**Hand-over after the customer visit: robot arm for machine tending**

The customer builds small cells that load lathes and mills, and sells them through dealers. They now want their own six-axis industrial robot arm, floor-mounted, for loading, handling and light assembly. They plan 1,500 a year. Their cabinet holds the servo amplifiers and gives 325 V DC for motors and 24 V DC for the rest.

What they need:

- Reach of 1,100 mm from the vertical axis to the wrist centre.
- Payload of 10 kg, with its centre of gravity up to 100 mm ahead of the tool face.
- At least 200°/s on every axis, and at least 300° of turn about the vertical.
- Repeatability of ±0.05 mm.
- No more than 60 kg, so that a workshop hoist can set it in place.
- The base stands between two machine ribs, 240 mm apart and 180 mm high. The space behind it is free.
- It bolts to a steel bedplate with four M10 threads on a 174 mm square.
- Tool face to ISO 9409-1-31.5.
- On the forearm: air at 7 bar for three double-acting grippers, a 24 V signal connection and a network connection. The supply hose is 4 mm. Nothing may hang outside the arm, because it would catch in machine doors.
- Coolant splashes and dust: IP54.
- If the control fails at full speed, reach and load, the arm must stop itself at the ends of travel of the first three axes. Parts may be used up in doing so.
- Dealers do the repairs with hand tools. They must be able to renew the cables and find each axis's zero again on site.

The target is a factory cost of 7,500 euros for the arm without its cabinet. How it is made, and by whom, is open.

# The design

**1. What 10 kg asks of each axis**

The worst case is the arm stretched out level, with the load centred 100 mm ahead of the tool face. The shares of the links are estimates.

| Axis | Needs, standing | Drive gives, rated / peak |
|---|---|---|
| A1, vertical | no weight, only acceleration | 200 / 395 N m |
| A2, shoulder | 10 × 9.81 × 1.256 m = 123, links 132: 255 N m | 280 / 459 N m |
| A3, elbow | 10 × 9.81 × 0.696 m = 68, links 30: 98 N m | 108 / 217 N m |
| A4, forearm roll | wrist bent: 10 × 9.81 × 0.18 m = 18, about 19 with the wrist | 33 / 96 N m |
| A5, wrist tilt | the same lever, about 19 N m | 22 / 57 N m |
| A6, flange | only loads off its axis | 11 / 23 N m, or 10 kg at 112 mm |

**2. Reach from two forked links**

The reach is 25 mm of shoulder offset, 560 mm of upper arm and √(515² + 35²) = 516 mm to the wrist: 1,101 mm.

Shoulder and elbow are forks. One cheek is cast with its link and holds the gear's output. The other is bolted on and carries a 65 × 85 × 10 bearing. A one-sided joint would be narrower, but it would hang all the tilt on the gear's bearing and leave the cables no way across but the gear's bore. Here they pass through the middle of the bolted side.

**3. Gears without backlash, motors on the axis**

A planetary gearhead is cheaper, but one arc minute of play at 1,101 mm is 0.32 mm, against ±0.05 asked. All six axes therefore use strain wave gears.

A1 and A2 share one motor and one gear size, 32, at 81:1 and 121:1. At A2 the motor gives 3.3 × 121 × 0.75 = 299 N m and the gear's mean limit is 281. Size 25 stops at 140 N m and is out.

The motors of A1 to A4 are frameless, in turned housings. A housed motor beside the A1 gear, with a belt, would have to stand behind it, where the sockets and the resolver board go. Upright on the axis, the Ø138 drive fits a drum of Ø200 to Ø212, and its hollow shaft lets the cables rise through the centre.

Eight M8 screws of class 10.9 on Ø56 hold each size 32 output: 8 × 26 kN × 0.15 × 0.028 m = 870 N m. A 2 mm steel ring spreads their heads' pressure on the aluminium.

Spring-applied brakes hold the arm without power. That of A2 holds 3.4 × 121 = 411 N m against 255.

**4. Wrist motors kept in the forearm**

With the A6 motor in the wrist, its 74 mm with brake and resolver would push the load out to 0.254 m from A5. That is 25 N m, more than the 22 available. Both 100 W motors therefore lie across the forearm and drive by 3 mm pitch toothed belts under one cover. A5 has a 101:1 gear. A6 goes on through mitre gears to a 50:1 gear. The price is that tilting A5 also turns A6 by a fiftieth, which the controller must cancel.

**5. Hollow links at 1,500 a year**

The links, cheeks and larger covers are gravity die castings in A356. Milling the column from solid would start with a block of about 230 × 240 × 290 mm, or 43 kg, and turn most of it into chips. The cost target rules that out. Pressure die casting cannot take the sand cores that the closed rooms need.

The upper arm's wall is 6 mm. Its waist, about 126 × 83 mm, has a section modulus near 62,000 mm³, so 255 N m gives 4 MPa. In work, stiffness and casting set the wall, not strength. The forward stop loads it far more: 42 kN on the saddle tube, about 0.1 m from A2, is some 4,200 N m, or 68 MPa at the waist. The stress round the arm's openings must be worked out before its die is ordered. Where dies draw, the faces have draft; seats are milled.

**6. Stops that are used up**

Rubber cannot take these energies in the space, so soft 3003-H14 bars are crushed in closed grooves. The energies are estimates with rotor and fall counted.

- A1 brings 390 J. Its bar yields at 13 × 8 mm × 145 MPa = 15.1 kN, and over 27 mm takes 410 J. With 340° of travel only about 19° is left behind the arm, too little for stop and buffers in one track. The column therefore strikes a steel slide that lies between two buffers in a groove below.
- A2 has a Ø16 pin and a bar 14 mm wide: 300 J brought, 300 J taken backward. Forward, castings meet 3.5° past the bar, so a steel tube on the column's saddle takes 190 J of the 250.
- A3 has a Ø12 pin and a bar 11 mm wide: 62 J brought, 70 J taken.
- A5 lands on polyurethane pads.

**7. Cables that twist inside the joints**

Power and signals run as two bundles, 8.6 and 7.3 mm across in A1's bore of 19 mm. They are loose fine-stranded wires and twisted pairs, because a jacketed cable would not bear the twist over these short lengths. Acetal tubes and liners guide them, and brackets tie them on both sides of A1 to A4, the joints that they cross. The 4 mm air hose runs with the power wires.

On the forearm, a plate carries six air outlets from three valves, an 8-pole tool socket and a network socket.

**8. Coolant out, zero found again**

Covers have 0.6 mm gaskets squeezed to 0.5 mm. Lip seals close the gaps between the links at A1 to A5. A1 to A5 each have a sprung pin that a probe presses into a notch on the other link. A6 is set with a blade in two slots.

**9. Making**

- Links, cheeks, larger covers: gravity die cast, milled, painted; links and cheeks heat treated.
- Motor housings, end shields, pulleys: 6061, turned.
- Shafts and tool flange: 42CrMo4, turned; bearing seats ground.
- Plates, brackets, clamp rings, buffer bars: laser-cut; brackets also bent.
- Saddle tube: sawn. Zeroing sleeves and pins: stainless steel, turned. Gaskets: die-cut.
- A1 stop slide: investment cast and hardened.
- Tubes and liners: acetal, turned. Caps: ABS, moulded.
- Bought: motors, brakes, resolvers, gears, bearings, belts, seals, valves, sockets.

**10. Assembly and service**

1. Build and run the drives on the bench.
2. Put buffers, slide, roof, the A1 drive and the resolver board into the base; screw on the column.
3. Draw the base's cables up through A1; close the saddle.
4. Slide the upper arm with A2 into the column's cast cheek; add the bolted cheek.
5. Do the same at the elbow; fit A4 and the forearm.
6. Fit wrist motors, wrist, wrist cheek and belts.
7. Fit the forearm's board, sockets and covers; zero the axes.

The harness parts at plugs under the shoulder cover, so either half can be renewed alone. For the lower half the arm must come off its bedplate, because one tie sits on the bottom plate. That is no hand-tool job: the tie must move within reach of the rear opening, and reaching A1's plugs from there must be tried. For the upper half, drives must come out.

**11. Check against the brief**

- Reach: met, 1,101 mm.
- Payload: not shown yet. A2 needs 255 of 280 N m and A3 98 of 108, too close while the links' shares are estimates; these must be worked out from the pieces' weights. Both loads are above their gears' nominal 178 and 87, so frequent moves at full stretch and load shorten gear life; to be calculated for the customer's cycle and tested.
- Speed: met by motor speed; the slowest axes, A2 and A3, reach 225°/s at 4,540 rpm, or 200 with the limit below.
- Turn: met, 340°.
- Supply: met, motors for 325 V DC and the rest for 24 V DC.
- Repeatability: to be tested.
- Mass: met, 54 kg.
- Rib gap: met; the base is 212 mm wide, and the turning column starts at 216 mm.
- Bedplate and tool face: met, four M10 screws on a 174 mm square, and seven M5 threads on Ø31.5 round a Ø20 bore.
- Forearm services: connections met, with six air outlets for three grippers, a 24 V socket and a network socket; air at 7 bar is not shown until the hose is changed as below.
- Nothing outside: met up to the forearm's sockets. From there the gripper's own hoses and cable run outside, with slack for the wrist to move. Is that acceptable if they are strapped close and A6 turns less, or is a hollow wrist wanted, at more cost?
- IP54: to be tested. A6 has no seal in the model: its gear needs a sealed output, or the flange a lip seal.
- Stops: to be tested. A2 has no margin in either direction, and A1 only 5 %. The servo amplifiers must hold A1 to 250°/s and A2 and A3 to 200, for 31 and 21 % less energy of motion. Past that speed or the end of travel they must by themselves cut off the motor, whose push is not counted, and set its brake, or the arm could fall. A4 has no stop, so only the control limits how far its cables twist; its amplifier too must cut off past the end of travel.
- Repair on site: not met for the lower cables until their tie moves; the rest is to be tested. The harness is a wear part; at A2 and A3 the air hose bends tighter than is usual. A softer hose rated for that bend at 7 bar is needed, or a gripper could lose its air and drop its load.
- Cost: not costed; quotes must be set against the 7,500 euros before release. Die castings, the shared size 32 drive, the two equal wrist motors and flat laser-cut parts serve it.

The model that follows does not have these changes yet. The speed limits, motor cut-off, softer hose and A6's seal hold up its release, as do the payload sums and the quotes. The tie must be settled before the base's casting die is ordered, the stress round the upper arm's openings before the upper arm's, and the gripper's hoses before the wrist's.

design.py (build123d, millimetres) builds the pieces and their assembly, and ends with product, the parts list, where each made piece names the folder of its shop programs. Its other words: bodies: what moves as one, the first standing still; joins: how the copies of a body hold; joints: a tree, each at 0 in the pose drawn; after: joints that move first; stops: copies that meet at the end of a range; couples: gears, screws, belts and cables; springs: their two ends; order: each copy with the way it comes from, and how far; show: about six seconds of the product at work; stands: false if it is held, hung or bolted down; mounted: what a wall, door or bench holds; carries: the load of its use; yearly: how many are made in a year; spec: the ratings, loads, sizes and flows of such a product; drives: what moves each axis; tools: tool points with their payload; harnesses: wires and cables with their ends, holds and runs, cut to length. Part 1 of 5:

FILE: design.py
"""Six-axis industrial arm: 1,101 mm reach, 10 kg payload."""

import math
from bisect import bisect
from collections import namedtuple
from functools import cache
from itertools import accumulate

from build123d import *


# ---------------------------------------------------------------- axes
SHOULDER_HEIGHT, SHOULDER_OFFSET = 400, 25
ARM_LENGTH, ELBOW_OFFSET = 560, 35
FOREARM_LENGTH, WRIST_LENGTH = 515, 80
RANGES = {"A1": (-170, 170), "A2": (-100, 135), "A3": (-210, 66), "A4": (-185, 185), "A5": (-120, 120), "A6": (-350, 350)}

X, Y, Z, ORIGIN = Vector(1, 0, 0), Vector(0, 1, 0), Vector(0, 0, 1), Vector(0, 0, 0)
ANCHOR_REACH = 10  # of the four bolts into the user's steel bedplate
FOOT = Z * ANCHOR_REACH  # the mounting face, from which the robot's heights count; the bolts' tips are at zero
SHOULDER = Vector(SHOULDER_OFFSET, 0, SHOULDER_HEIGHT)  # A2, from the mounting face
HEAD = Z * ARM_LENGTH  # A3, from A2
NECK = Z * ELBOW_OFFSET  # A4, from A3
WRIST = FOOT + SHOULDER + HEAD + NECK + X * FOREARM_LENGTH
HOME = {"base": FOOT, "column": FOOT, "arm": FOOT + SHOULDER, "elbow": FOOT + SHOULDER + HEAD, "forearm": WRIST, "wrist": WRIST, "flange": WRIST}

# ---------------------------------------------------------------- outer shapes
DRAFT = math.tan(math.radians(1.5))
FAR = 700  # beyond any piece

FOOT_WIDTH, FOOT_CORNER = 209, 16
FOOT_TOP = [(150, 20), (114, 23), (105, 27.5), (100, 37)]  # radius, height
DRUM = [(102.5, -10), (102, 30), (101, 80), (100, 130), (102, 185), (106, 215)]
BASE_TOP = DRUM[-1][1]
BOX_SEAM, BOX_END, BOX_BLEND = -175, -242, 6
BOX_ROWS = [(BOX_SEAM - 6, 73, 10, 211, 2.8), (-130, 72, 11, 212, 2.8), (-50, 72, 12, 212, 2.8)]  # x, half width, bottom, top, fullness
REAR_ROWS = [(BOX_END - 3, 56, 30, 152, 3.6), (-216, 65, 16, 180, 3), (BOX_SEAM + 3, 73, 10, 212, 2.8)]

COLUMN_FOOT, COLUMN_GAP, COLUMN_SIDE = BASE_TOP + 1, 70, 130
COLUMN_ROWS = [(208, 0, 106, 106, 2), (245, 0, 108, 108, 2), (280, 2, 112, 112, 2.1), (310, 9, 122, 119, 2.4), (340, 18, 135, 127, 3),
               (370, 24, 146, 131, 3.6), (400, 25, 150, 132, 4), (495, 25, 150, 132, 4)]  # z, middle, half length, half width, fullness
CHEEK_ROWS = [(0, 91, 72, 257), (35, 89, 69, 261), (70, 85, 64, 264), (105, 77, 58, 267), (140, 66, 51, 268)]  # y, head radius, half throat, lip height
THROAT_HEIGHT, CHEEK_EDGE = 304, 5
SADDLE_TOP = 290
SADDLE_BUFFER, CRADLE = (16, 2.5, 90), Vector(51, 0, 283.8)  # a steel tube, which the upper arm flattens by 4.6 at 42 kN: outside, wall, length
CRADLE_RADIUS = SADDLE_BUFFER[0] / 2 + 0.03
CRADLE_CORNER = (CRADLE.X - CRADLE_RADIUS, CRADLE.Z - CRADLE_RADIUS * (1 - DRAFT))
SADDLE = [(-125, 236), (-82, 269), (-46, SADDLE_TOP + 1), (0, SADDLE_TOP + 2), (CRADLE_CORNER[0], SADDLE_TOP + 1), CRADLE_CORNER,
          (CRADLE_CORNER[0] + 14, CRADLE_CORNER[1] - 14 * DRAFT), (64, 267), (125, 235)]
SADDLE_BLEND = 7  # into the cast cheek
UNDER_SADDLE = [(-119, 220), (-78, 253), (-44, 275), (24, 276), (34, 258), (60, 252), (119, 219)]  # a beam under the buffer
NOSE_ROWS = [(102, 7.7, 222.6, 246.5), (126, 6.5, 223.5, 228.3)]  # x, half width, bottom, top
CHIN_ROWS = [(100, 6.5, 217.5, 226), (120, 5.5, 218.5, 225)]  # the step under the nose

ARM_ROWS = [(0, -84, 84, 63, 1), (42, -79, 76, 63, 1), (84, -70, 59, 63, 2), (115, -65, 48, 63, 2), (157, -59, 39, 63, 3), (220, -55, 31, 62, 3),
            (265, -54, 29, 63, 3), (307, -54, 29, 67, 4), (350, -53, 31, 76, 5), (393, -54, 36, 88, 6), (434, -56, 42, 97, 8),
            (476, -58, 51, 104, 9), (517, -61, 59, 107, 10), (ARM_LENGTH, -63, 63, 108, 10)]  # z, back, front, half width, crown
ARM_EDGE, GROOVE_WIDTH, GROOVE_DEPTH = 4, 10, 2
ARM_RING_D, ARM_SIDE = 166, COLUMN_GAP - 1
FORK_GAP = 58
FORK_ROWS = [(0, 436, 296, -12, 45), (20, 440, 350, -11, 47), (38, 449, 393, -9, 50), (64, 472, 456, -5, 57)]  # y, ridge, where it meets front and back, middle, half depth
LUG_HEIGHT, LUG_RADIUS, LUG_FACE = 78, 8, 70

ELBOW_SIDE, ELBOW_FRONT, ELBOW_BACK = FORK_GAP - 1, 115, -79
BARREL_RADII, NECK_BLEND = (67, 78), 12  # at the sides, in the middle
NECK_ROWS = [(-86, 32, -20, 45, 2.1), (-60, 45, -32, 69, 2.3), (-30, 52, -42, 84, 2.5), (10, 54, -46, 90, 2.6), (50, 54, -40, 90, 2.5),
             (80, 53, -24, 89, 2.2), (ELBOW_FRONT + 5, 52, -17, 87, 2)]  # x, half width, bottom, top, fullness
RIB = [(40, 86), (ELBOW_FRONT - 6, 80), (ELBOW_FRONT - 6, 92), (52, 95)]
RIB_WIDTH = 14

FOREARM_START = ELBOW_FRONT + 1 - FOREARM_LENGTH
FOREARM_ROWS = [(FOREARM_START - 5, 52, 52, 2, 2), (-360, 54, 53, 3.1, 2.4), (-300, 55, 54, 4, 3.2), (-220, 55, 53, 4.5, 3.7), (-140, 55, 51, 5, 4),
                (-80, 55, 49, 5.5, 4), (-36, 55, 45, 6, 4), (0, 55, 42, 6.5, 3.8)]  # x, half width, half height, fullness on +y and on -y
WRIST_GAP = (-33, 41)
FORK_ROOT = [(-83, 66), (-54, 20)]  # x, z, mirrored about the axis
FORK_DRAFT = 3.5  # degrees, in the blank: beside the fork the die's halves shut on each other at this angle
WRIST_RADIUS, WRIST_SIDES, COLLAR_D, COLLAR_END = 41, (-26, 40), 64, 50
WRIST_BLEND = [(8, -25, 39, 39, 5), (26, -25, 38, 36, 3.4), (44, -25, 31, 30, 2.1)]  # x, from y, to y, half height, fullness

# ---------------------------------------------------------------- how bores, screws and stops are written down
Round = namedtuple("Round", "axis d mouth floor at fit", defaults=[ORIGIN, False])  # a machined bore or hub; one that is a fit has a lead-in
Fix = namedtuple("Fix", "body way points size length grip kind", defaults=["ISO4762"])  # screws or dowels; points lie on the tapped face, way leads to the heads
Groove = namedtuple("Groove", "axis mouth floor at radius width start end")  # an arc groove that a stop runs in
Gauge = namedtuple("Gauge", "body at way reach")  # a zeroing cartridge: its point on the other link, the way out, how far out its seat ends
Bracket = namedtuple("Bracket", "body at way along")  # a cable bracket: between its screws, off its seat, along its tongue

PITCH = {2.5: 0.45, 3: 0.5, 4: 0.7, 5: 0.8, 6: 1, 8: 1.25, 10: 1.5}
CLEARANCE = {2.5: 2.9, 3: 3.4, 4: 4.5, 5: 5.5, 6: 6.6, 8: 9, 10: 11}
CAP_HEAD = {2.5: 4.5, 3: 5.5, 4: 7, 5: 8.5, 6: 10, 8: 13, 10: 16}  # ISO 4762
SINK = {3: 7, 4: 9, 5: 10, 6: 11}
CAP_SCREW, BUTTON, SUNK, DOWEL = "ISO4762", "ISO7380", "ISO10642", "ISO2338"
LEAD_IN, PLAY = 0.5, 0.04  # on every fit; the play comes off the shaft
TIGHT, SLIP, FLOAT = 0.01, 0.02, 0.5  # bearing seats k5 and N7, a hub that slides on, and the end room of what must not bottom
EDGE_BREAK = 0.3  # round the machined faces of castings; it is milled but left undrawn
DOWEL_SLOT = 0.8  # a bolted cheek's second dowel hole is so much longer than wide, in line with the first
SEAM, GASKET = 0.5, 0.6  # a cover's gap, and its gasket before it is squeezed
EARTH_WASHER = (8, 4.3, 0.8)  # under a ring lug of the same thickness
FACE_SEAL, JOINT_GAP, LIP_PRESS = (4, 3.5), 1, 0.3  # a face seal's seat, width and depth; its lip crosses the gap between two links


def level(point, axis, at):
    """The point, moved along the axis to this coordinate."""
    return point + axis * (at - point.dot(axis))


def spots(axis, at, places):
    """Points on the plane square to an axis, from their other two coordinates."""
    return [Vector({X: (at, u, v), Y: (u, at, v), Z: (u, v, at)}[axis]) for u, v in places]


def polar(radius, angles, u=0, v=0):
    return [(u + radius * math.cos(math.radians(a)), v + radius * math.sin(math.radians(a))) for a in angles]


def circle(d, count, start=0, u=0, v=0):
    return polar(d / 2, [start + 360 * k / count for k in range(count)], u, v)


def grid(us, vs):
    return [(u, v) for u in us for v in vs]


# ---------------------------------------------------------------- drives A1 to A4: frameless motor and hat-type strain wave unit
# The units' crossed roller bearings lie round the gear, on 111, 85 and 70, and bear 580, 258 and 187 N m of tilt; A1 meets 470 and A4 155.
Drive = namedtuple("Drive", "size flange rim body length output pcd count screw out_pcd out_screw can stator wound brake resolver shaft bore bearing heel")  # wound: over the winding heads
LARGE = Drive(32, 138, 22, 108, 57, 90, 125, 12, 6, 56, 8, 108, 94, 38, (86, 18), 62, 30, 24, 6806, 0)
MEDIUM = Drive(25, 107, 20, 82, 46, 67, 96, 10, 5, 44, 6, 82, 69, 28, (60, 14), 46, 25, 19, 6805, 0)
SMALL = Drive(20, 93, 15, 67, 38, 56, 82, 8, 5, 32, 5, 72, 60, 20, (48, 12), 44, 25, 19, 6805, 5)  # its flange is thicker by the heel, for the zeroing notch
Tail = namedtuple("Tail", "face d brake resolver seat pilot bush screws")  # brake and resolver behind a motor; seat: the shaft under the brake's hub
MOTOR_FLANGE, MOTOR_NOSE, STATOR_STEP, SHIELD, RESOLVER = 7, 11, 3, 11, 8  # lengths along the drive
BRAKE_RIM, EAR, TAIL_GRIP = 3.5, 8, 22  # the brake's screws stand outside its disc, and hold the resolver by its ears
OUTPUT_PROUD, OUTPUT_PLATE, PILOT, SEAL_WIDTH, SEAL_WALL, FLAT = 4, 17, 3, 4, 5, 0.5
WINDING_GAP, SHIELD_SPIGOT, REGISTER, BRAKE_HUB, WAVE_WIDTH = 2.5, 1.5, 1, 6, 11
SHRINK, STATOR_PIN, KEYWAY = 0.001, (3, 8, -0.3, DOWEL), 2.5  # a stator stays tight to 100 C, and a pin in its keyway holds it beyond
SWELL = 0.85  # the can grows by this share of the stator's interference, and is turned smaller by as much, since it is the drive's pilot
# The front rotor bearing takes the wave generator's thrust both ways, 290 N at most: each of its rings lies between a shoulder and a snap ring.
FRONT_BEARING, SEAL_BOSS = 2, MOTOR_NOSE + SEAL_WIDTH
Snap = namedtuple("Snap", "groove thickness width")  # rings without lugs, series SB and SW
BORE_RINGS, SHAFT_RINGS = {42: Snap(43.2, 1.5, 2.3), 37: Snap(38.2, 1.5, 2.3)}, {30: Snap(29, 1.5, 2.3), 25: Snap(24.2, 1.2, 1.75)}
SNAP_PLAY = 0.1  # in the groove's width, on the side away from the load
SPRING_GAP, SPRING_STRIP = 1.6, 0.4  # behind the rear rotor bearing, which slides in its seat
POST_NOTCH, POST_INSET, SOCKET_INSET = 12, 8.5, 5.5  # the end shield's rim is open for the stator's leads and their socket, which stands beside the brake
MOTOR_PLUG, BRAKE_PLUG, RESOLVER_PLUG = ("Micro-Fit 2x2", (7.1, 7.1, 6)), ("JST XH 2", (7.5, 5.9, 5)), ("JST GH 9", (12.7, 4.4, 3))
BEARINGS = {6813: (65, 85, 10), 6806: (30, 42, 7), 6805: (25, 37, 7), 6801: (12, 21, 5), 688: (8, 16, 5), 686: (6, 13, 5)}  # ISO 15
A1_SEAT, A2_SEAT, A3_SEAT, A4_SEAT = 153, 48, 37, ELBOW_FRONT + SMALL.heel
SLANT = (X + Z).normalized()  # from A3 toward the mouth of A4
Axle = namedtuple("Axle", "drive carrier driven seat ratio")  # the circular spline is the output, which adds one to the gear's ratio
AXLES = {"A1": Axle(LARGE, "base", "column", Plane(Z * A1_SEAT, x_dir=Y, z_dir=Z), 81),
         "A2": Axle(LARGE, "arm", "column", Plane(Y * A2_SEAT, x_dir=X, z_dir=Y), 121),
         "A3": Axle(MEDIUM, "elbow", "arm", Plane(Y * A3_SEAT, x_dir=SLANT.rotate(Axis.Y, -120), z_dir=Y), 121),
         "A4": Axle(SMALL, "elbow", "forearm", Plane(NECK + X * A4_SEAT, x_dir=Z, z_dir=X), 81)}
A1_FACE, A2_FACE = A1_SEAT + MOTOR_FLANGE + LARGE.length, A2_SEAT + MOTOR_FLANGE + LARGE.length
A3_FACE, A4_FACE = A3_SEAT + MOTOR_FLANGE + MEDIUM.length, A4_SEAT + MOTOR_FLANGE + SMALL.length - FOREARM_LENGTH
WEBS = {LARGE: 9, MEDIUM: 7, SMALL: 15}  # under the output screws
CLAMP_RING = 2  # steel under their heads, on a machined seat; with screws of class 10.9 the joints hold 870, 380 and 190 N m
TUBES = {LARGE: (22, 19, 26, 166), SMALL: (17, 14, 22, 124)}  # guide tubes: outside, bore, collar, length
TUBE_COLLAR = 2.5  # shut in between the reducer's output and the link; the far end runs in the resolver's back, and stands out of it


def can_end(d):
    return -STATOR_STEP - d.wound - WINDING_GAP - SHIELD_SPIGOT


def drive_back(d):
    return can_end(d) - SHIELD - d.brake[1] - RESOLVER


def gear_d(d):
    return 2.5 * d.size


def nose_d(d):
    return round(gear_d(d) + 4)


def wave_seat(d):
    end = MOTOR_FLANGE + d.length - OUTPUT_PLATE - 1
    return end - WAVE_WIDTH, end


def drive_tail(d):
    return Tail(can_end(d) - SHIELD, *d.brake, d.resolver, d.shaft - 1, BEARINGS[d.bearing][1] + 2, d.bore - 2.2, drive_fixes(d)["brake"])


def drive_sockets(d):
    """A drive's sockets: mouth, the way it opens, the way of the pin row, plug, its sizes. Those of A3 are angled toward the elbow's hatch."""
    shield, post, side, (brake_d, length) = Z * (can_end(d) - SHIELD), X * (d.can / 2 - SOCKET_INSET), X.rotate(Axis.Z, -28), d.brake
    motor = (shield + post + X * 2.5 - Z * 4.75, X) if d == MEDIUM else (shield + post - Z * 8, -Z)
    brake = (shield + side * (brake_d / 2 + 6) - Z * 8, side) if d == MEDIUM else (shield + side * (brake_d / 2 + 3.4) - Z * length, -Z)
    return {"motor": (*motor, Y, *MOTOR_PLUG), "brake": (*brake, Z.cross(side), *BRAKE_PLUG),
            "resolver": (Vector(d.resolver / 2 - 5, 0, drive_back(d) - 4), -Z, Y, *RESOLVER_PLUG)}


def drive_fixes(d, carrier=None, seat=Plane.XY):
    """A drive's screws and pins, seen from its seat."""
    def ring(z, side, places, *screw):
        return Fix(carrier, seat.z_dir * side, [seat.from_local_coords(p) for p in spots(Z, z, places)], *screw)

    face, grip = MOTOR_FLANGE + d.length, min(d.brake[1] + RESOLVER, TAIL_GRIP)
    return {"housing": ring(-d.heel, 1, circle(d.pcd, d.count, 180 / d.count), d.screw, 40 if d == LARGE else 35, d.heel + MOTOR_FLANGE + d.rim),
            "output": ring(face, 1, circle(d.out_pcd, 8, 22.5), d.out_screw, {LARGE: 20, MEDIUM: 16, SMALL: 25}[d], WEBS[d] + CLAMP_RING),
            "dowel": ring(face, 1, [(d.out_pcd / 2 + 6, 0)], 4, 10, 4, DOWEL),
            "heel": ring(-d.heel, 1, [(0, -d.pcd / 2)], 4, 10, 4, DOWEL),
            "stator": Fix(carrier, -seat.x_dir, [seat.from_local_coords((-d.can / 2, 0, -STATOR_STEP - d.wound / 2))], *STATOR_PIN),
            "unit": ring(MOTOR_FLANGE, -1, circle(d.pcd, 2), 3, 10, MOTOR_FLANGE - 3.5),
            "shield": ring(can_end(d), -1, circle((d.can + d.stator) / 2, 4, 45), 3, 20, SHIELD),
            "earth": ring(can_end(d) - SHIELD, -1, [(0, d.can / 2 - SOCKET_INSET)], 4, 6, 2 * EARTH_WASHER[2]),
            "brake": ring(can_end(d) - SHIELD, -1, circle(max(d.brake[0] - 2 * BRAKE_RIM, BEARINGS[d.bearing][1] + 8), 3, 45), 3, 25 if d == SMALL else 30, grip)}


def axle_fix(name, which):
    """Those screws in the frame of the link that they belong to."""
    a = AXLES[name]
    fix = drive_fixes(a.drive, a.carrier, a.seat)[which]
    return fix._replace(body=a.driven, points=[p + HOME[a.carrier] - HOME[a.driven] for p in fix.points]) if which in ("output", "dowel") else fix


def cup(d, axis, mouth, face, at):
    """The stepped bore that goes over a reducer: screw heads, body, pilot."""
    heads = face - d.length + d.rim + d.screw + 2
    return [Round(axis, d.flange + 3, mouth, heads, at), Round(axis, d.body + 4, heads, face - PILOT, at), Round(axis, d.output, face - PILOT, face, at, True)]


def collar_seat(d, axis, face):
    return Round(axis, TUBES[d][2], face, face + TUBE_COLLAR)


BRACKET_SHEET, BRACKET_FOOT, BRACKET_HOLES, BRACKET_BEND = 2, (24, 12), 14, 9
TONGUE_WIDTH, TONGUE_HEAD, TIE_BACK, TIE_PAD = 12, (17, 4), 8, (14, 12, 1)
TONGUES = {"Cable bracket": (15, 28), "Elbow bracket": (52, 24)}  # angle, length


def bracket_fix(b):
    return Fix(b.body, b.way, [b.at + b.way.cross(b.along) * s * BRACKET_HOLES / 2 for s in (1, -1)], 3, 5 if b.body == "base" else 6, BRACKET_SHEET, BUTTON)


def seal_seat(axis, d, face, into, at=ORIGIN):
    return Round(axis, d, face, face + into * FACE_SEAL[1], at)


PAD_SIZE, PAD_HOLES = (42, 19), 25

# ---------------------------------------------------------------- end stops
# Aluminium buffers yield at 145 MPa and are upset in grooves that are shut on all four sides. After a hit they are renewed, and gear and bearings checked.
# At full speed and reach with 10 kg, with the rotor and the fall counted, and within the stroke that is left before two castings meet:
#   A1           brings 390 J   15.1 kN over 27 mm take 410
#   A2 back      brings 300 J   16.2 kN, rising to 24 as the bar thickens, over 14.9 mm take 300
#   A2 forward   brings 250 J   only 3.5 degrees are left: its buffer takes 60 and the saddle buffer 190
#   A3           brings 62 J    12.8 kN, rising to 16, over 4.9 mm take 70
#   A5           brings 9 J     a pad of hard polyurethane: 3.4 kN, rising to 8.4, over 2.5 mm take 12
STOP_DEPTH, STOP_PLAY, OVERTRAVEL, BUFFER_SHEET, BUFFER_HORNS = 9, 1, 0.5, 8, 2.5
BUFFERS = {"A1": (13, 55), "A2": (14, 40), "A3": (11, 21)}  # width, degrees
SLIDE_NOSE, SLIDE_SWEEP = 12, 26  # A1 has no angle to spare: the column strikes a slide that lies between the buffers
ROOF, SLIDE_STROKE = 2, 20  # a steel roof shuts their groove, but for a slot for the slide's nose
WRIST_BUFFER = (12, 4)  # diameter, thickness


def pin_angle(d, radius):
    """From a stop pin's middle to its flank."""
    return math.degrees(math.asin(d / 2 / radius))


def pin_groove(name, pin, face, at, middle):
    """The groove in a bolted cheek: the pin's travel from the angle at which it stands, and a buffer at each end."""
    radius, (low, high) = level(pin.points[0], Y, 0).length, RANGES[name]
    more = OVERTRAVEL + pin_angle(pin.size, radius) + BUFFERS[name][1]
    return Groove(Y, face, face - STOP_DEPTH, at, radius, pin.size + STOP_PLAY, middle - high - more, middle - low + more)


# ---------------------------------------------------------------- base
ANCHOR_SQUARE, ANCHOR_SEAT, ANCHOR_SPOT = 174, 18, 32
FOOT_RELIEF, FOOT_PADS = 4, 62
BASE_ROOM, BASE_WELL, BASE_FLOOR, BASE_DECK, BASE_HATCH, BOX_WALL = 176, 184, 14, 136, 130, 8
BOX_FLANGE, BOX_WINDOW = 14, ((-48, 48), (38, 100))
BOTTOM_PLATE_D, BOTTOM_SHEET, BOTTOM_TOP, SHEET = 156, 3, FOOT_RELIEF - SEAM, 2
SPIGOT_D, LEDGE, LEDGE_INSIDE, LEDGE_SWEEP, A1_STOP_RADIUS = 186, (183, 198), 71, 100, 82
BASE_BORES = [Round(Z, SPIGOT_D + 2 * JOINT_GAP, BASE_TOP, LEDGE[1], fit=True), Round(Z, LARGE.flange + 3, BASE_TOP, A1_SEAT),
              Round(Z, LARGE.can, A1_SEAT, BASE_DECK - 1, fit=True)]
A1_STOP = Groove(Z, LEDGE[1], LEDGE[1] - STOP_DEPTH, ORIGIN, A1_STOP_RADIUS, 17, *[180 + s * (SLIDE_SWEEP + BUFFERS["A1"][1]) for s in (-1, 1)])
ROOF_SCREWS = Fix("base", Z, spots(Z, LEDGE[1], [p for off in (-5, 5) for p in polar(A1_STOP_RADIUS + off, (186 - LEDGE_SWEEP, 174 + LEDGE_SWEEP))]), 3, 8, ROOF, SUNK)
A1_TRACK = Groove(Z, LEDGE[1] + ROOF + JOINT_GAP, LEDGE[1] + ROOF + JOINT_GAP + STOP_DEPTH, ORIGIN, A1_STOP_RADIUS, SLIDE_NOSE + STOP_PLAY,
                  180 + RANGES["A1"][0] - OVERTRAVEL, 180 + RANGES["A1"][1] + OVERTRAVEL)
ANCHORS = Fix("base", Z, spots(Z, 0, grid(*[(-ANCHOR_SQUARE / 2, ANCHOR_SQUARE / 2)] * 2)), 10, ANCHOR_SEAT + 2 + ANCHOR_REACH, ANCHOR_SEAT + 2)
FOOT_PINS = Fix("base", -Z, spots(Z, 0, [(71, -88), (71, 88)]), 8, 10, 0, DOWEL)
BOTTOM_SCREWS = Fix("base", -Z, spots(Z, FOOT_RELIEF, circle(144, 6, 30)), 3, 8, SEAM + BOTTOM_SHEET, SUNK)
REAR_WALL, REAR_FLANGE = 4.5, 7
REAR_SCREWS = Fix("base", -X, spots(X, BOX_SEAM, grid((-24, 24), (30, 197))), 5, 20, 12)
PANEL_SIZE, PANEL_WINDOW, PANEL_SHEET = ((-47, 47), (39, 143)), ((-34, 34), (51, 131)), 4
PANEL_FACE = BOX_END - SEAM - PANEL_SHEET
PANEL_SCREWS = Fix("base", -X, spots(X, BOX_END, grid((-40.5, 40.5), (55, 91, 127))), 4, 12, SEAM + PANEL_SHEET, BUTTON)
POWER_AT, POWER_CUTOUT, POWER_FLANGE = Vector(PANEL_FACE, 0, 69), (48, 24), (66, 34)
POWER_SCREWS = Fix("base", -X, [POWER_AT + p for p in spots(X, 0, grid((-29, 29), (-12, 12)))], 3, 8, 4)
PANEL_PORTS = {"data": ((-18, 113), 20, 1.5), "probe": ((22, 121), 12, 1), "network": ((22, 100), 12, 1), "air": ((2, 96), 10, 1)}  # place, thread, pitch
BOARD, SPACER = 1.6, (6, 3.2, 5)
CONVERTER_SIZE, CONVERTER_HOLES, CONVERTER_AT = (92, 76), (82, 66), Vector(BOX_SEAM - SPACER[2], 0, 143)
CONVERTER_SCREWS = Fix("base", -X, spots(X, BOX_SEAM, grid((-CONVERTER_HOLES[0] / 2, CONVERTER_HOLES[0] / 2), [CONVERTER_AT.Z + s * CONVERTER_HOLES[1] / 2 for s in (-1, 1)])),
                       3, 12, SPACER[2] + BOARD)
EARTH_SCREW = Fix("base", -X, spots(X, BOX_SEAM, [(-56, 92)]), 4, 8, 2 * EARTH_WASHER[2])
COVER_EARTH = Fix("base", X, spots(X, BOX_END + REAR_FLANGE + 3, [(0, 141)]), 4, 6, EARTH_SCREW.grip)
PANEL_EARTH = COVER_EARTH._replace(points=spots(X, BOX_END - SEAM, [(-22, 93)]))

# ---------------------------------------------------------------- column, its bolted cheek and the shoulder cover
COLUMN_WALL, COLUMN_FLOOR, COLUMN_FLANGE, COLUMN_HATCH = 14, 231, 18, 74
CHEEK_SILL, CHEEK_FACE, SHOULDER_COVER_FACE, COVER_WALL = 238, -82, -126, 4
CAP_D, CAP_DOME, CAP_WALL, CAP_RECESS = 118, 7, 2.5, (100, 9)
COLUMN_SPIGOT = Round(Z, SPIGOT_D, A1_TRACK.mouth, COLUMN_FOOT, fit=True)
A1_SEAL, A2_SEALS = seal_seat(Z, 204, COLUMN_FOOT, 1), [seal_seat(Y, 160, s * COLUMN_GAP, s, SHOULDER) for s in (1, -1)]
A1_CUP = [Round(Z, 2 * LEDGE_INSIDE, A1_TRACK.mouth, A1_FACE - PILOT), Round(Z, LARGE.output, A1_FACE - PILOT, A1_FACE, fit=True)]
A1_WEB = [Round(Z, COLUMN_HATCH - 2, COLUMN_FLOOR + 1, A1_FACE + WEBS[LARGE]), Round(Z, TUBES[LARGE][0], A1_FACE + WEBS[LARGE], A1_FACE - 1, fit=True)]
A2_CUP = cup(LARGE, Y, COLUMN_GAP, A2_FACE, SHOULDER)
A2_RECESS = Round(Y, CAP_RECESS[0], COLUMN_SIDE, COLUMN_SIDE - CAP_RECESS[1], SHOULDER)
A2_CAP_SCREW = Fix("column", Y, [level(SHOULDER, Y, A2_RECESS.floor)], 5, 25, CAP_RECESS[1] + CAP_DOME, BUTTON)
LID_SIZE, LID_EDGE = (84, 104), 53
LID_SCREWS = Fix("column", Z, spots(Z, SADDLE_TOP, grid((-20, 20), (-44, 44))), 3, 8, SEAM + SHEET, BUTTON)
COLUMN_WINDOW = ((-21, 21), (248, 278))
SHOULDER_CHEEK_SCREWS = Fix("column", -Y, spots(Y, -COLUMN_GAP, grid((-57, 57), [250]) + grid((-34, 34), [277])), 6, 16, 5.5)
SHOULDER_CHEEK_DOWELS = Fix("column", -Y, spots(Y, -COLUMN_GAP, grid((-46, 46), [263])), 10, 20, 8, DOWEL)
SHOULDER_COVER_SCREWS = [Fix("column", -Y, spots(Y, CHEEK_FACE, polar(71, (-20, 20, 62, 118, 160, 200), SHOULDER_OFFSET, SHOULDER_HEIGHT)), 4, 35, 27.5),
                         Fix("column", -Y, spots(Y, CHEEK_FACE, [(52, 312), (-44, 312), (33, 256), (-33, 256)]), 4, 20, 12.5)]
A2_PIN = Fix("arm", -Y, spots(Y, -ARM_SIDE, [(-57, 0)]), 16, 40, STOP_DEPTH, DOWEL)  # hardened
A2_STOP = pin_groove("A2", A2_PIN, -COLUMN_GAP, SHOULDER, 180)
COLUMN_PAD = Vector(0, 118, 278)
COLUMN_EARTH = Fix("column", -Y, spots(Y, CHEEK_FACE, [(-26, 352)]), *EARTH_SCREW[3:])


def bearing_seat(face, at):
    """The seat in a bolted cheek in which the support bearing's outer ring floats, and the passage behind it."""
    _, outside, width = BEARINGS[6813]
    return [Round(Y, outside + SLIP / 2, face, face - width - FLOAT, at, True), Round(Y, outside - 6, face - width - FLOAT, face - width - 5, at)]


def bearing_hub(face):
    bore, _, width = BEARINGS[6813]
    return [Round(Y, bore + TIGHT, face - width, face, fit=True), Round(Y, bore + 6, face, face + 1)]


A2_SUPPORT, A2_HUB, HUB_BORE = bearing_seat(-COLUMN_GAP, SHOULDER), bearing_hub(-COLUMN_GAP), 53

# ---------------------------------------------------------------- upper arm, its bolted cheek and the elbow cover
ARM_WALL, ARM_DECK, ARM_PAD, STUMP_FLANGE = 6, 31, -55, 12
ARM_RIB = [(75, 88), (22, 91), (22, 103), (75, 106)]  # behind the place that lands on the saddle buffer
SCOOP_D, SCOOP_REACH, SCOOP_ANGLE = 80, 94.5, -216  # takes the elbow's rib behind the fork's ridge, at the end of the stop's stroke
ARM_FACE, STUMP_SILL, ELBOW_CHEEK_FACE, ELBOW_CHEEK_FLOOR, ELBOW_COVER_FACE = 106, 332, -99, -72, -116
ARM_PADS = [Vector(0, 68, 126), Vector(0, 108, 459)]
A2_BORES = [Round(Y, LARGE.flange + 2, ARM_SIDE, A2_SEAT), Round(Y, LARGE.can, A2_SEAT, ARM_DECK - 1, fit=True)]
A3_CUP = cup(MEDIUM, Y, FORK_GAP, A3_FACE, HEAD)
A3_CAP_SEAT, A3_RECESS = Round(Y, 150, ARM_FACE + 10, ARM_FACE, HEAD), Round(Y, CAP_RECESS[0], ARM_FACE, ARM_FACE - CAP_RECESS[1], HEAD)
A3_CAP_SCREW = A2_CAP_SCREW._replace(body="arm", points=[level(HEAD, Y, A3_RECESS.floor)])
STUMP_WINDOW = ((-27, 13), (380, 424))
ELBOW_CHEEK_SCREWS = [Fix("arm", -Y, spots(Y, -FORK_GAP, grid((-45, 24), (361, 371))), 4, 16, 8.5), Fix("arm", -Y, spots(Y, -FORK_GAP, grid((-44, 27), (426, 436))), 4, 30, 22)]
ELBOW_CHEEK_DOWELS = Fix("arm", -Y, spots(Y, -FORK_GAP, grid((-42, 26), [400])), 6, 16, 8, DOWEL)
EGG = (60, 30, 84)  # the elbow cover: upper and lower radius, distance between their centres
ELBOW_COVER_SCREWS = Fix("arm", -Y, spots(Y, ELBOW_CHEEK_FACE, polar(53, (-10, 55, 125, 190), 0, ARM_LENGTH) + [(34, 499), (-34, 499), (0, 453)]), 3, 12, 6)
A3_SUPPORT, A3_HUB = bearing_seat(-FORK_GAP, HEAD), bearing_hub(-FORK_GAP)
A3_PIN = Fix("elbow", -Y, spots(Y, -ELBOW_SIDE, [(52.5, 0)]), 12, 35, STOP_DEPTH, DOWEL)
A3_STOP = pin_groove("A3", A3_PIN, -FORK_GAP, HEAD, 0)
A3_SEALS = [seal_seat(Y, 132, s * FORK_GAP, s, HEAD) for s in (1, -1)]
STOPS = {"A1": A1_STOP, "A2": A2_STOP, "A3": A3_STOP}

# ---------------------------------------------------------------- elbow housing
ELBOW_WALL, ELBOW_DECK, ELBOW_INSIDE, NECK_DECK = 6, 24, (-49, 45), 102
A3_BORES = [Round(Y, MEDIUM.flange + 2, ELBOW_SIDE, A3_SEAT), Round(Y, MEDIUM.can, A3_SEAT, ELBOW_DECK - 1, fit=True)]
A4_BORE = Round(X, SMALL.can, ELBOW_FRONT, NECK_DECK - 1, NECK, True)
LINER_WALL, LINER_COLLAR = 2, (61, 1.5)  # the harness turns in these bushes
LINERS = {name: Round(Y, HUB_BORE + 3, hub[0].mouth, inside + 1, fit=True) for name, hub, inside in (("Shoulder liner", A2_HUB, ARM_PAD), ("Elbow liner", A3_HUB, ELBOW_INSIDE[0]))}
ELBOW_HATCH, ELBOW_LID_D, ELBOW_HATCH_AT = 50, 68, Vector(ELBOW_BACK, 0, 14)
ELBOW_LID_SCREWS = Fix("elbow", -X, [ELBOW_HATCH_AT + p for p in spots(X, 0, circle(59, 4, 45))], 3, 8, SEAM + SHEET, BUTTON)

# ---------------------------------------------------------------- forearm, its covers and the wrist cheek
FOREARM_WALL, FOREARM_RIM, FOREARM_OPENING, ROOT_HOLE = 5.5, 31, ((-336, -66), (-34, 34)), 42
SIDE_FACE, SIDE_COVER_ENDS = WRIST_GAP[1], (-361, -93)
A4_CUP = cup(SMALL, X, FOREARM_START, A4_FACE, ORIGIN)
A4_SEAL = Round(X, SMALL.flange + 5, FOREARM_START, FOREARM_START + 18, fit=True)  # the lip runs on the reducer's ground ring
A4_BOSS = Round(X, 47, A4_FACE + WEBS[SMALL], A4_FACE + 8)  # brings the clamp ring's seat to where a cutter reaches it through the side opening
A4_TUBE_SEAT = Round(X, TUBES[SMALL][0], A4_FACE, A4_FACE + WEBS[SMALL] + 1)
SIDE_COVER_SCREWS = Fix("forearm", Y, spots(Y, SIDE_FACE, grid([-353], (-39, 39)) + grid([-222], (-43, 43)) + grid([-104], (-41, 41))), 3, 10, 4)
WRIST_CHEEK_SCREWS = Fix("forearm", Y, spots(Y, SIDE_FACE, grid([-84], (-40, 40)) + grid([-60], (-9, 9))), 4, 12, 4)
WRIST_CHEEK_DOWELS = Fix("forearm", Y, spots(Y, SIDE_FACE, grid([-75], (-39, 39))), 3, 8, 3, DOWEL)
CHEEK_SLOT = (12, 32)
SEAM_STRIP = (84, 3, 0.8)  # shuts the seam between side cover and wrist cheek
RING_RECESS, RING_ISLAND = Round(Y, 66, 56, 49), Round(Y, 48, 52, 49)
KIDNEY_RADIUS, KIDNEY_WIDTH, KIDNEY_SWEEP, KIDNEY_SHEET = 18.5, 14, 68, 3
KIDNEY_SCREWS = Fix("forearm", Y, spots(Y, RING_ISLAND.mouth, polar(KIDNEY_RADIUS, (180 - KIDNEY_SWEEP, 180 + KIDNEY_SWEEP))), 3, 8, KIDNEY_SHEET, SUNK)
BELT_FACE, BELT_FLOOR, MOTOR_FLOOR, MOTOR_WALL, BELT_COVER_FACE = -44, -38, -34, -26, -60
BELT_COVER = [(-159, 43), (-66, 41.5), (0, 34)]  # x, half height; round about the wrist
BELT_COVER_SCREWS = Fix("forearm", -Y, spots(Y, BELT_FACE, grid([-148], (-35.5, 35.5)) + grid([-66], (-34, 34)) + polar(27, (-90, 0, 90))), 3, 10, 5, BUTTON)
BELT_BAY, MOTOR_BAY, MOTOR_WINDOW = ((-75, 20), (-20, 20)), ((-154, -65), (-32, 32)), ((-153, -66), (-21, 21))
A5_BOSS = Round(Y, 54, -27, WRIST_GAP[0])
A5_FLOOR = A5_BOSS.mouth - BEARINGS[6806][2] - FLOAT
A5_SUPPORT = [Round(Y, BEARINGS[6806][1] + SLIP / 2, A5_BOSS.mouth, A5_FLOOR, fit=True), Round(Y, 38, A5_FLOOR, BELT_FLOOR - 1)]  # the outer ring floats
OUTLET_SIZE, OUTLET_WINDOW, OUTLET_SEAT, OUTLET_SHEET = ((-248, -148), (-27, 27)), ((-238, -158), (-21, 21)), 48, 4
OUTLET_TOP = OUTLET_SEAT + OUTLET_SHEET
OUTLET_SCREWS = Fix("forearm", Z, spots(Z, OUTLET_SEAT - SEAM, grid((-243, -153), (-17, 17))), 3, 10, SEAM + OUTLET_SHEET, SUNK)
USER_AT, NETWORK_AT = Vector(-177.5, 9, OUTLET_TOP), Vector(-172.5, -12, OUTLET_TOP)
USER_HOLE, NETWORK_THREAD = 16.5, (12, 1)
USER_FLANGE, USER_HOLES = (25, 25, 2.5), 19.8  # the usual square flange of M17 and M23 sockets
USER_SCREWS = Fix("forearm", Z, [USER_AT + p for p in spots(Z, 0, grid(*[(-USER_HOLES / 2, USER_HOLES / 2)] * 2))], 2.5, 6, USER_FLANGE[2], BUTTON)
VALVE_AT, VALVE_SIZE = Vector(-214, 0, OUTLET_SEAT - SEAM), (44, 40, 24)  # the plate's gasket seals it and each of its ports
AIR_OUTLETS = spots(Z, OUTLET_TOP, grid((-225, -214), (-11, 0, 11)))  # M5 ports: each fitting's ring seals on the plate
AIR_HEIGHT, AIR_WAY, EXHAUST_AT = 6, 2.5, Vector(-202, 0, OUTLET_TOP)  # the valves vent to the outside
VALVE_PORTS = Fix("forearm", Z, [*AIR_OUTLETS, EXHAUST_AT], 5, 3.5, 0)
VALVE_SCREWS = Fix("forearm", Z, [VALVE_AT + p for p in spots(Z, 0, grid((-18, 18), (-16, 16)))], *OUTLET_SCREWS[3:])
IO_SIZE, IO_HOLES, FOREARM_PADS, FOREARM_BOSS = (82, 46), (74, 38), -42, 9
IO_AT = Vector(-262, FOREARM_PADS + SPACER[2], 0)
FOREARM_EARTH = Fix("forearm", Y, spots(Y, FOREARM_PADS, [(-210, -14)]), *COVER_EARTH[3:])
IO_SCREWS = Fix("forearm", Y, spots(Y, FOREARM_PADS, grid([IO_AT.X + s * IO_HOLES[0] / 2 for s in (-1, 1)], (-IO_HOLES[1] / 2, IO_HOLES[1] / 2))), 3, 10, SPACER[2] + BOARD)

# ---------------------------------------------------------------- wrist drives: HTD 3M belts, mitre gears, flat strain wave units
BELT_PITCH, BELT_WIDTH, BELT_BACK, BELT_LENGTHS = 3, 6, 1.2, {"A5": 267, "A6": 351}
PULLEY_TEETH, PULLEY_WIDTH, PULLEY_FLANGE, PULLEY_GROOVE, PULLEY_SET = 30, 8.5, (32, 1), (2, 1.2), 6
PULLEY_D = round(PULLEY_TEETH * BELT_PITCH / math.pi - 0.76, 1)
BELT_LANES = {"A6": BELT_FLOOR - 0.5, "A5": BELT_FLOOR - 1 - PULLEY_WIDTH}  # the pulleys' inner faces
MOTOR_AT = {name: Vector((PULLEY_TEETH * BELT_PITCH - length) / 2, MOTOR_FLOOR, 0) for name, length in BELT_LENGTHS.items()}
SERVO_SQUARE, SERVO_LENGTH, SERVO_PILOT, SERVO_PCD, SERVO_SHAFT = 40, 52, 30, 46, (8, 22)  # the bare motor; a flat brake and a resolver sit on its rear shaft
SERVO_TAIL = Tail(-SERVO_LENGTH, 39, 14, 39, SERVO_SHAFT[0] - 1, 24, 4, Fix(None, -Z, spots(Z, -SERVO_LENGTH, circle(45, 2, 45)), 3, 25, 18))
MOTOR_PLATE, MOTOR_SLOTS, MOTOR_TRAVEL = (40, 62), 26, 2
SERVO_SCREWS = {name: Fix("forearm", -Y, [at + p for p in spots(Y, 0, circle(SERVO_PCD, 4, 45))], 3, 8, SHEET, BUTTON) for name, at in MOTOR_AT.items()}
TENSION_SCREWS = Fix("forearm", -Y, [at + Z * z for at in MOTOR_AT.values() for z in (-MOTOR_SLOTS, MOTOR_SLOTS)], 4, 10, SHEET, BUTTON)
MITRE_MODULE, MITRE_TEETH, MITRE_FACE, MITRE_DISTANCE, MITRE_HUB, MITRE_BACKLASH = 1.25, 20, 5, 19, 18, 0.1
WRIST_SHAFT, HOLLOW_SHAFT = 8, (12, 8.5)  # miniature bearings sit on js5, and slide in their housings
A5_UNIT, A5_OUTPUT, A5_GEAR, A6_GEAR = Round(Y, 76, 33, 17), Round(Y, 62, SIDE_FACE + PILOT, 27), 51, 43
A5_TIP = Round(Y, BEARINGS[686][1] + SLIP, A5_OUTPUT.mouth, A5_OUTPUT.mouth - BEARINGS[686][2] - 0.1)  # this bearing locates the wrist shaft
A5_RELIEF, A5_SEAL_WIDTH = Round(Y, 12, A5_OUTPUT.mouth, A5_OUTPUT.mouth + 3), 5
CLIPS = {1.5: (4, 0.4, 1.28), 5: (11, 0.7, 4.11)}  # DIN 6799, by groove: outside, thickness, opening
A5_PILOT = Round(Y, A5_OUTPUT.d, SIDE_FACE, A5_OUTPUT.mouth, fit=True)
A5_UNIT_SCREWS = Fix("wrist", Y, spots(Y, A5_UNIT.floor, circle(69, 6, 30)), 3, 20, 13)
RING_SCREWS = Fix("forearm", Y, spots(Y, A5_OUTPUT.mouth, circle(56, 12)), 3, 12, RING_RECESS.floor - A5_OUTPUT.mouth)
WRIST_BORES = [Round(Y, A5_UNIT.d, WRIST_SIDES[1], A5_UNIT.floor, fit=True), Round(Y, 36, A5_UNIT.floor, -17)]
WRIST_HUB = [Round(Y, BEARINGS[6806][0] + TIGHT, -36, A5_BOSS.mouth, fit=True), Round(Y, 33.5, A5_BOSS.mouth, WRIST_SIDES[0])]
WRIST_FACED = 2 * WRIST_RADIUS + 1
HUB_BORES = [Round(Y, BEARINGS[6801][1] + PLAY, WRIST_HUB[0].mouth, -MITRE_DISTANCE, fit=True), Round(Y, 19, -MITRE_DISTANCE, -16)]
COLLAR_BORES = [Round(X, 48, COLLAR_END, 42, fit=True), Round(X, 35, 42, 40), Round(X, 29, 40, 9, fit=True)]
SLEEVE_START, SLEEVE_BORE, PINION_BEARINGS, PINION_SHAFT = 21, 14, (21, 37), (10, 54)
A6_UNIT, A6_OUTPUT = Round(X, 63, 63, COLLAR_END), Round(X, 42, 66, 57)
A6_SEAMS = range(COLLAR_END + 2, A6_UNIT.mouth, 3)  # between the rings of its case
A6_UNIT_SCREWS = Fix("wrist", X, spots(X, COLLAR_END, circle(55, 8, 22.5)), 3, 16, 9.5)

# ---------------------------------------------------------------- tool flange to ISO 9409-1-31.5, with seven M5 threads
FLANGE_D, FLANGE_FACE, FLANGE_SPIGOT, FLANGE_RECESS, FLANGE_PCD = 64, 75, 40, (20, 10), 31.5
TOOL_THREADS = Fix("flange", X, spots(X, WRIST_LENGTH, circle(FLANGE_PCD, 8, 90)[1:]), 5, 6.5, 0)
FLANGE_DOWEL = Fix("flange", X, spots(X, A6_OUTPUT.mouth, circle(FLANGE_PCD, 1, 90)), 5, 10, 5, DOWEL)
FLANGE_SCREWS = Fix("flange", X, spots(X, A6_OUTPUT.mouth, circle(13, 4, 45)), 3, 10, WRIST_LENGTH - FLANGE_RECESS[1] - A6_OUTPUT.mouth)

# ---------------------------------------------------------------- zeroing cartridges and cable brackets
# A probe screws onto the cartridge and presses its pin on the other link; the axis is at its zero where the pin lies deepest in the notch.
CARTRIDGE, CARTRIDGE_ENDS, CARTRIDGE_SLOT = 8, (3, 17), 1  # thread; places count from the notched face
GAUGE_PIN, GAUGE_HEAD, GAUGE_SPRING, GAUGE_COIL = 2, (4, 2), (8, 14), (3.6, 0.3, 6, 9)  # coil: outside, wire, turns, free length
NOTCH_D, NOTCH_DEPTH, NOTCH_LENGTH = 8, 0.7, 3
A1_GAUGE_WAY, A2_LUG, A3_ZERO = X.rotate(Axis.Z, 135), 93, 60  # A3 is zeroed at this angle, the others as they stand
A2_LUG_ROWS = [(-72, 10, -55), (-A2_LUG - 7, 7, -61)]  # x, half height, inner y
WRIST_LUG = Round(Y, 14, 50, SIDE_FACE, Vector(35, 0, -25))
LUG_WEB = (12, 48)  # width, outer y
LUG_SEAT = Round(Y, WRIST_LUG.d + 2, RING_RECESS.mouth, WRIST_LUG.mouth, WRIST_LUG.at)
WRIST_RIB = [(0, 40.5, 28), (-30, 39.5, 32)]  # z, front, inner y
A6_MARK = (2, 0.5, 42)  # a blade drops into these slots under collar and flange: width, depth, start
GAUGES = {"A1": Gauge("base", A1_GAUGE_WAY * SPIGOT_D / 2 + Z * 207.5, A1_GAUGE_WAY, 13),
          "A2": Gauge("column", SHOULDER - Vector(A2_LUG, ARM_SIDE, 0), -Y, -CHEEK_FACE - ARM_SIDE),
          "A3": Gauge("arm", HEAD + Vector(0, ELBOW_SIDE, LUG_HEIGHT), Y, LUG_FACE - ELBOW_SIDE),
          "A4": Gauge("forearm", Vector(FOREARM_START + 8, -SMALL.flange / 2, 0), -Y, 11.5),
          "A5": Gauge("forearm", level(WRIST_LUG.at, Y, WRIST_SIDES[1]), Y, WRIST_LUG.mouth - WRIST_SIDES[1])}

NOTCHES = {"A2": GAUGES["A2"].at - SHOULDER, "A3": (GAUGES["A3"].at - HEAD).rotate(Axis.Y, -A3_ZERO), "A5": GAUGES["A5"].at}  # in side faces
A1_NOTCH = Round(Z, NOTCH_D, COLUMN_SPIGOT.mouth, COLUMN_FOOT, GAUGES["A1"].at + A1_GAUGE_WAY * (NOTCH_D / 2 - NOTCH_DEPTH))
A4_NOTCH = Round(Z, NOTCH_D, MOTOR_FLANGE, -SMALL.heel - 1, Y * (SMALL.flange / 2 + NOTCH_D / 2 - NOTCH_DEPTH))
BRACKETS = {"base": Bracket("base", Vector(-24, 0, BOTTOM_TOP), Z, -X),
            "column": Bracket("column", Vector(-22, CHEEK_FACE, 291), -Y, Z),
            "cheek": Bracket("column", Vector(32, CHEEK_FACE, 296), -Y, Z),
            "foot": Bracket("arm", Vector(0, ARM_PAD, 42), Y, Z),
            "head": Bracket("arm", Vector(sum(STUMP_WINDOW[0]) / 2, -82, 416), Y, -Z),  # far down the cheek, so that A3 twists 260 mm of harness
            "elbow": Bracket("elbow", level(SLANT * 37.5, Y, ELBOW_INSIDE[0]), Y, SLANT),
            "forearm": Bracket("forearm", Vector(-159, MOTOR_WALL, 0), Y, -X)}  # far forward, so that A4 twists 340 mm of harness


# ================================================================ features that many pieces share
def smooth(rows, count, level_ends=False):
    """Rows at even steps of the first column, on curves through the given rows that never overshoot them."""
    rates = [[(v - u) / (b[0] - a[0]) for u, v in zip(a, b)] for a, b in zip(rows, rows[1:])]
    slopes = [rates[0], *([2 * p * q / (p + q) if p * q > 0 else 0 for p, q in zip(a, b)] for a, b in zip(rates, rates[1:])), rates[-1]]
    if level_ends:
        slopes[0] = slopes[-1] = [1] + [0] * (len(rows[0]) - 1)
    out = []
    for i in range(count):
        s = rows[0][0] + (rows[-1][0] - rows[0][0]) * i / (count - 1)
        k = min(bisect([r[0] for r in rows], s), len(rows) - 1) - 1
        h = rows[k + 1][0] - rows[k][0]
        t = (s - rows[k][0]) / h
        out.append([(1 + 2 * t) * (1 - t) ** 2 * a + t * (1 - t) ** 2 * h * p + t * t * (3 - 2 * t) * b + t * t * (t - 1) * h * q
                    for a, b, p, q in zip(rows[k], rows[k + 1], slopes[k], slopes[k + 1])])
    return out


def both_sides(rows):
    """Rows that start on the middle plane, with their mirror image before them."""
    return [(-r[0], *r[1:]) for r in rows[:0:-1]] + list(rows)


def oval(centre, across, pull, fullness, draft=0.0):
    """A section with the half axes across and pull. Fullness 2 is an ellipse and 6 nearly square; a pair gives it for each die half."""
    edges = []
    for side, n in zip((1, -1), fullness if isinstance(fullness, tuple) else (fullness, fullness)):
        lean = across.normalized() * draft * pull.length
        turns = [k * math.pi / 400 for k in range(401)]
        rises = [math.sin(t) ** (2 / n) if 0 < k < 400 else 0 for k, t in enumerate(turns)]
        fine = [centre + (across - lean * r) * math.copysign(abs(math.cos(t)) ** (2 / n), math.cos(t)) + pull * side * r for t, r in zip(turns, rises)]
        run = [0, *accumulate((b - a).length for a, b in zip(fine, fine[1:]))]
        steps = [(bisect(run, s) - 1, s) for s in (run[-1] * k / 16 for k in range(1, 16))]
        points = [fine[0], *(fine[i] + (fine[i + 1] - fine[i]) * ((s - run[i]) / (run[i + 1] - run[i])) for i, s in steps), fine[-1]]
        ways = [(pull * side * way - lean).normalized() * (run[-1] / 16) for way in (1, -1)]
        edges.append(Edge.make_spline(points, ways, parameters=list(range(17)), scale=False))
    return Face(Wire(edges))


def arched(points, *corners):
    """A section: a curve through the points, closed by straight lines over the corners."""
    rim = [points[-1], *corners, points[0]]
    curve = Edge.make_spline([Vector(p) for p in points], parameters=list(range(len(points))))
    return Face(Wire([curve, *(Edge.make_line(a, b) for a, b in zip(rim, rim[1:]))]))


def across(axis, at=0):
    """The sketch plane square to an axis. Its coordinates are y z, x z or x y."""
    return {X: Plane.YZ.offset(at), Y: Plane.XZ.offset(-at), Z: Plane.XY.offset(at)}[axis]


def slab(x=(-FAR, FAR), y=(-FAR, FAR), z=(-FAR, FAR), mode=Mode.ADD):
    """A block between these coordinates."""
    with Locations((sum(x) / 2, sum(y) / 2, sum(z) / 2)):
        Box(abs(x[1] - x[0]), abs(y[1] - y[0]), abs(z[1] - z[0]), mode=mode)


def rod(axis, d, start, end, at=ORIGIN, mode=Mode.ADD):
    """A cylinder along the axis through a point, between two coordinates."""
    with Locations(Plane(level(at, axis, (start + end) / 2), z_dir=axis)):
        Cylinder(d / 2, abs(end - start), mode=mode)


def prism(axis, sketch, start, end, mode=Mode.ADD):
    """A sketch, extruded along the axis between two coordinates."""
    extrude(across(axis, start) * sketch, end - start, dir=axis, mode=mode)


def outline(points, radius=0):
    """A polygon with rounded corners."""
    with BuildSketch() as sketch:
        with BuildLine():
            Polyline(*points, close=True)
        make_face()
        if radius:
            fillet(sketch.vertices(), radius)
    return sketch.sketch


def panel(u, v, radius=0):
    """A rectangle between these coordinates."""
    return outline([(u[0], v[0]), (u[1], v[0]), (u[1], v[1]), (u[0], v[1])], radius)


def turned(profile, axis=Z, at=ORIGIN, mode=Mode.ADD):
    """A revolve of (diameter, place along the axis) points."""
    out = X if axis == Z else Z
    with BuildSketch(Plane(at, x_dir=out, z_dir=out.cross(axis))) as half:
        add(outline([(d / 2, along) for d, along in profile]))
    revolve(half.sketch, Axis(at, axis), mode=mode)


def fin(points, width):
    """A rib on the middle plane, with draft to both sides."""
    extrude(across(Y) * outline(points), width / 2, both=True, taper=5)


def drafted(way, at, pull, ridge=0):
    """All that lies beyond a cast face along which the die draws: a low roof with its ridge on the parting."""
    with BuildPart() as waste:
        with BuildSketch(Plane(way * sum(way) * at + pull * ridge, x_dir=pull, z_dir=pull.cross(way))):
            add(outline([(0, 0), (FAR, -FAR / 50), (FAR, 2 * FAR), (-FAR, 2 * FAR), (-FAR, -FAR / 50)]))
        extrude(amount=FAR, both=True)
    return waste.part


def beyond(way, at, stock=0, pull=None):
    """All that lies beyond a machined face. A blank keeps its stock there."""
    if stock and pull:
        return drafted(way, at + 1.75 * stock * sum(way), pull)
    with BuildPart() as waste:
        with BuildSketch(Plane(way * (sum(way) * at + stock), z_dir=way)):
            Rectangle(2 * FAR, 2 * FAR)
        extrude(amount=2 * FAR)
    return waste.part


def common(first, *others):
    with BuildPart() as shared:
        add(first)
        for other in others:
            add(other, mode=Mode.INTERSECT)
    return shared.part


def cut(*solids):
    for solid in solids:
        add(solid, mode=Mode.SUBTRACT)


def outward(r):
    return 1 if r.mouth > r.floor else -1


def bored(*rounds):
    for r in rounds:
        s, lead = outward(r), LEAD_IN * r.fit
        mouth = [(r.d, r.mouth - s * lead), (r.d + 2 * lead, r.mouth)] if lead else [(r.d, r.mouth)]
        turned([(0, r.floor), (r.d, r.floor), *mouth, (0, r.mouth)], r.axis, level(r.at, r.axis, 0), Mode.SUBTRACT)


def hubs(rounds, stock=0, pull=None):
    """Stepped hubs that stand on a face; in a blank, one lump."""
    first, s = rounds[0], outward(rounds[0])
    if stock:
        d = rounds[-1].d + 2 * stock
        profile = [(0, rounds[-1].floor), (d + 1, rounds[-1].floor), (d, first.mouth + 2 * s * stock), (0, first.mouth + 2 * s * stock)]
    else:
        profile = [(0, first.mouth), (first.d - 2 * LEAD_IN, first.mouth), (first.d, first.mouth - s * LEAD_IN), (first.d, first.floor)]
        profile += [p for r in rounds[1:] for p in ((r.d, r.mouth), (r.d, r.floor))] + [(0, rounds[-1].floor)]
    with BuildPart(mode=Mode.PRIVATE) as hub:
        turned(profile, first.axis, level(first.at, first.axis, 0))
        cut(beyond(first.axis * s, first.mouth, stock, pull))
    add(hub.part)


def thread_depth(fix):
    return math.ceil(2 * (fix.length - fix.grip + 1.5 * PITCH[fix.size])) / 2


def core_depth(fix):
    return thread_depth(fix) + 2 * PITCH[fix.size]


def drill_point(d):
    return d / 2 * math.tan(math.radians(20))


@cache
def plug(*profile):
    with BuildPart() as solid:
        turned(profile)
    return solid.part


def at_each(fix, profile):
    with Locations([Plane(p, z_dir=fix.way) for p in fix.points]):
        add(plug(*profile), mode=Mode.SUBTRACT)


def tapped(*fixes):
    """The threads of screws, or the reamed seats of dowels."""
    for f in fixes:
        if f.kind == DOWEL:
            deep, core, drilled = f.length - f.grip, f.size - 0.2, f.length - f.grip + 0.5
        else:
            deep, core, drilled = thread_depth(f), f.size - PITCH[f.size], core_depth(f)
        at_each(f, [(0, 0), (f.size, 0), (f.size, -deep), (core, -deep), (core, -drilled), (0, -drilled - drill_point(core))])


def cleared(*fixes, sunk=0):
    """The holes in the piece that is held down; sunk is how far their counterbores reach above the heads' seats."""
    for f in fixes:
        if f.kind == DOWEL:
            core = f.size - 0.2
            profile = [(f.size, 0), (f.size, f.grip + 0.5), (core, f.grip + 0.5), (core, f.grip + 1), (0, f.grip + 1 + drill_point(core))]
        else:
            d = CLEARANCE[f.size]
            seat = [(d, f.grip - (2.24 * f.size - d) / 2), (2.24 * f.size, f.grip)] if f.kind == SUNK else [(d, f.grip)]
            profile = [(d, 0), *seat, *[(SINK.get(f.size), f.grip), (SINK.get(f.size), f.grip + sunk)] * bool(sunk), (0, f.grip + sunk)]
        at_each(f, [(0, 0), *profile])
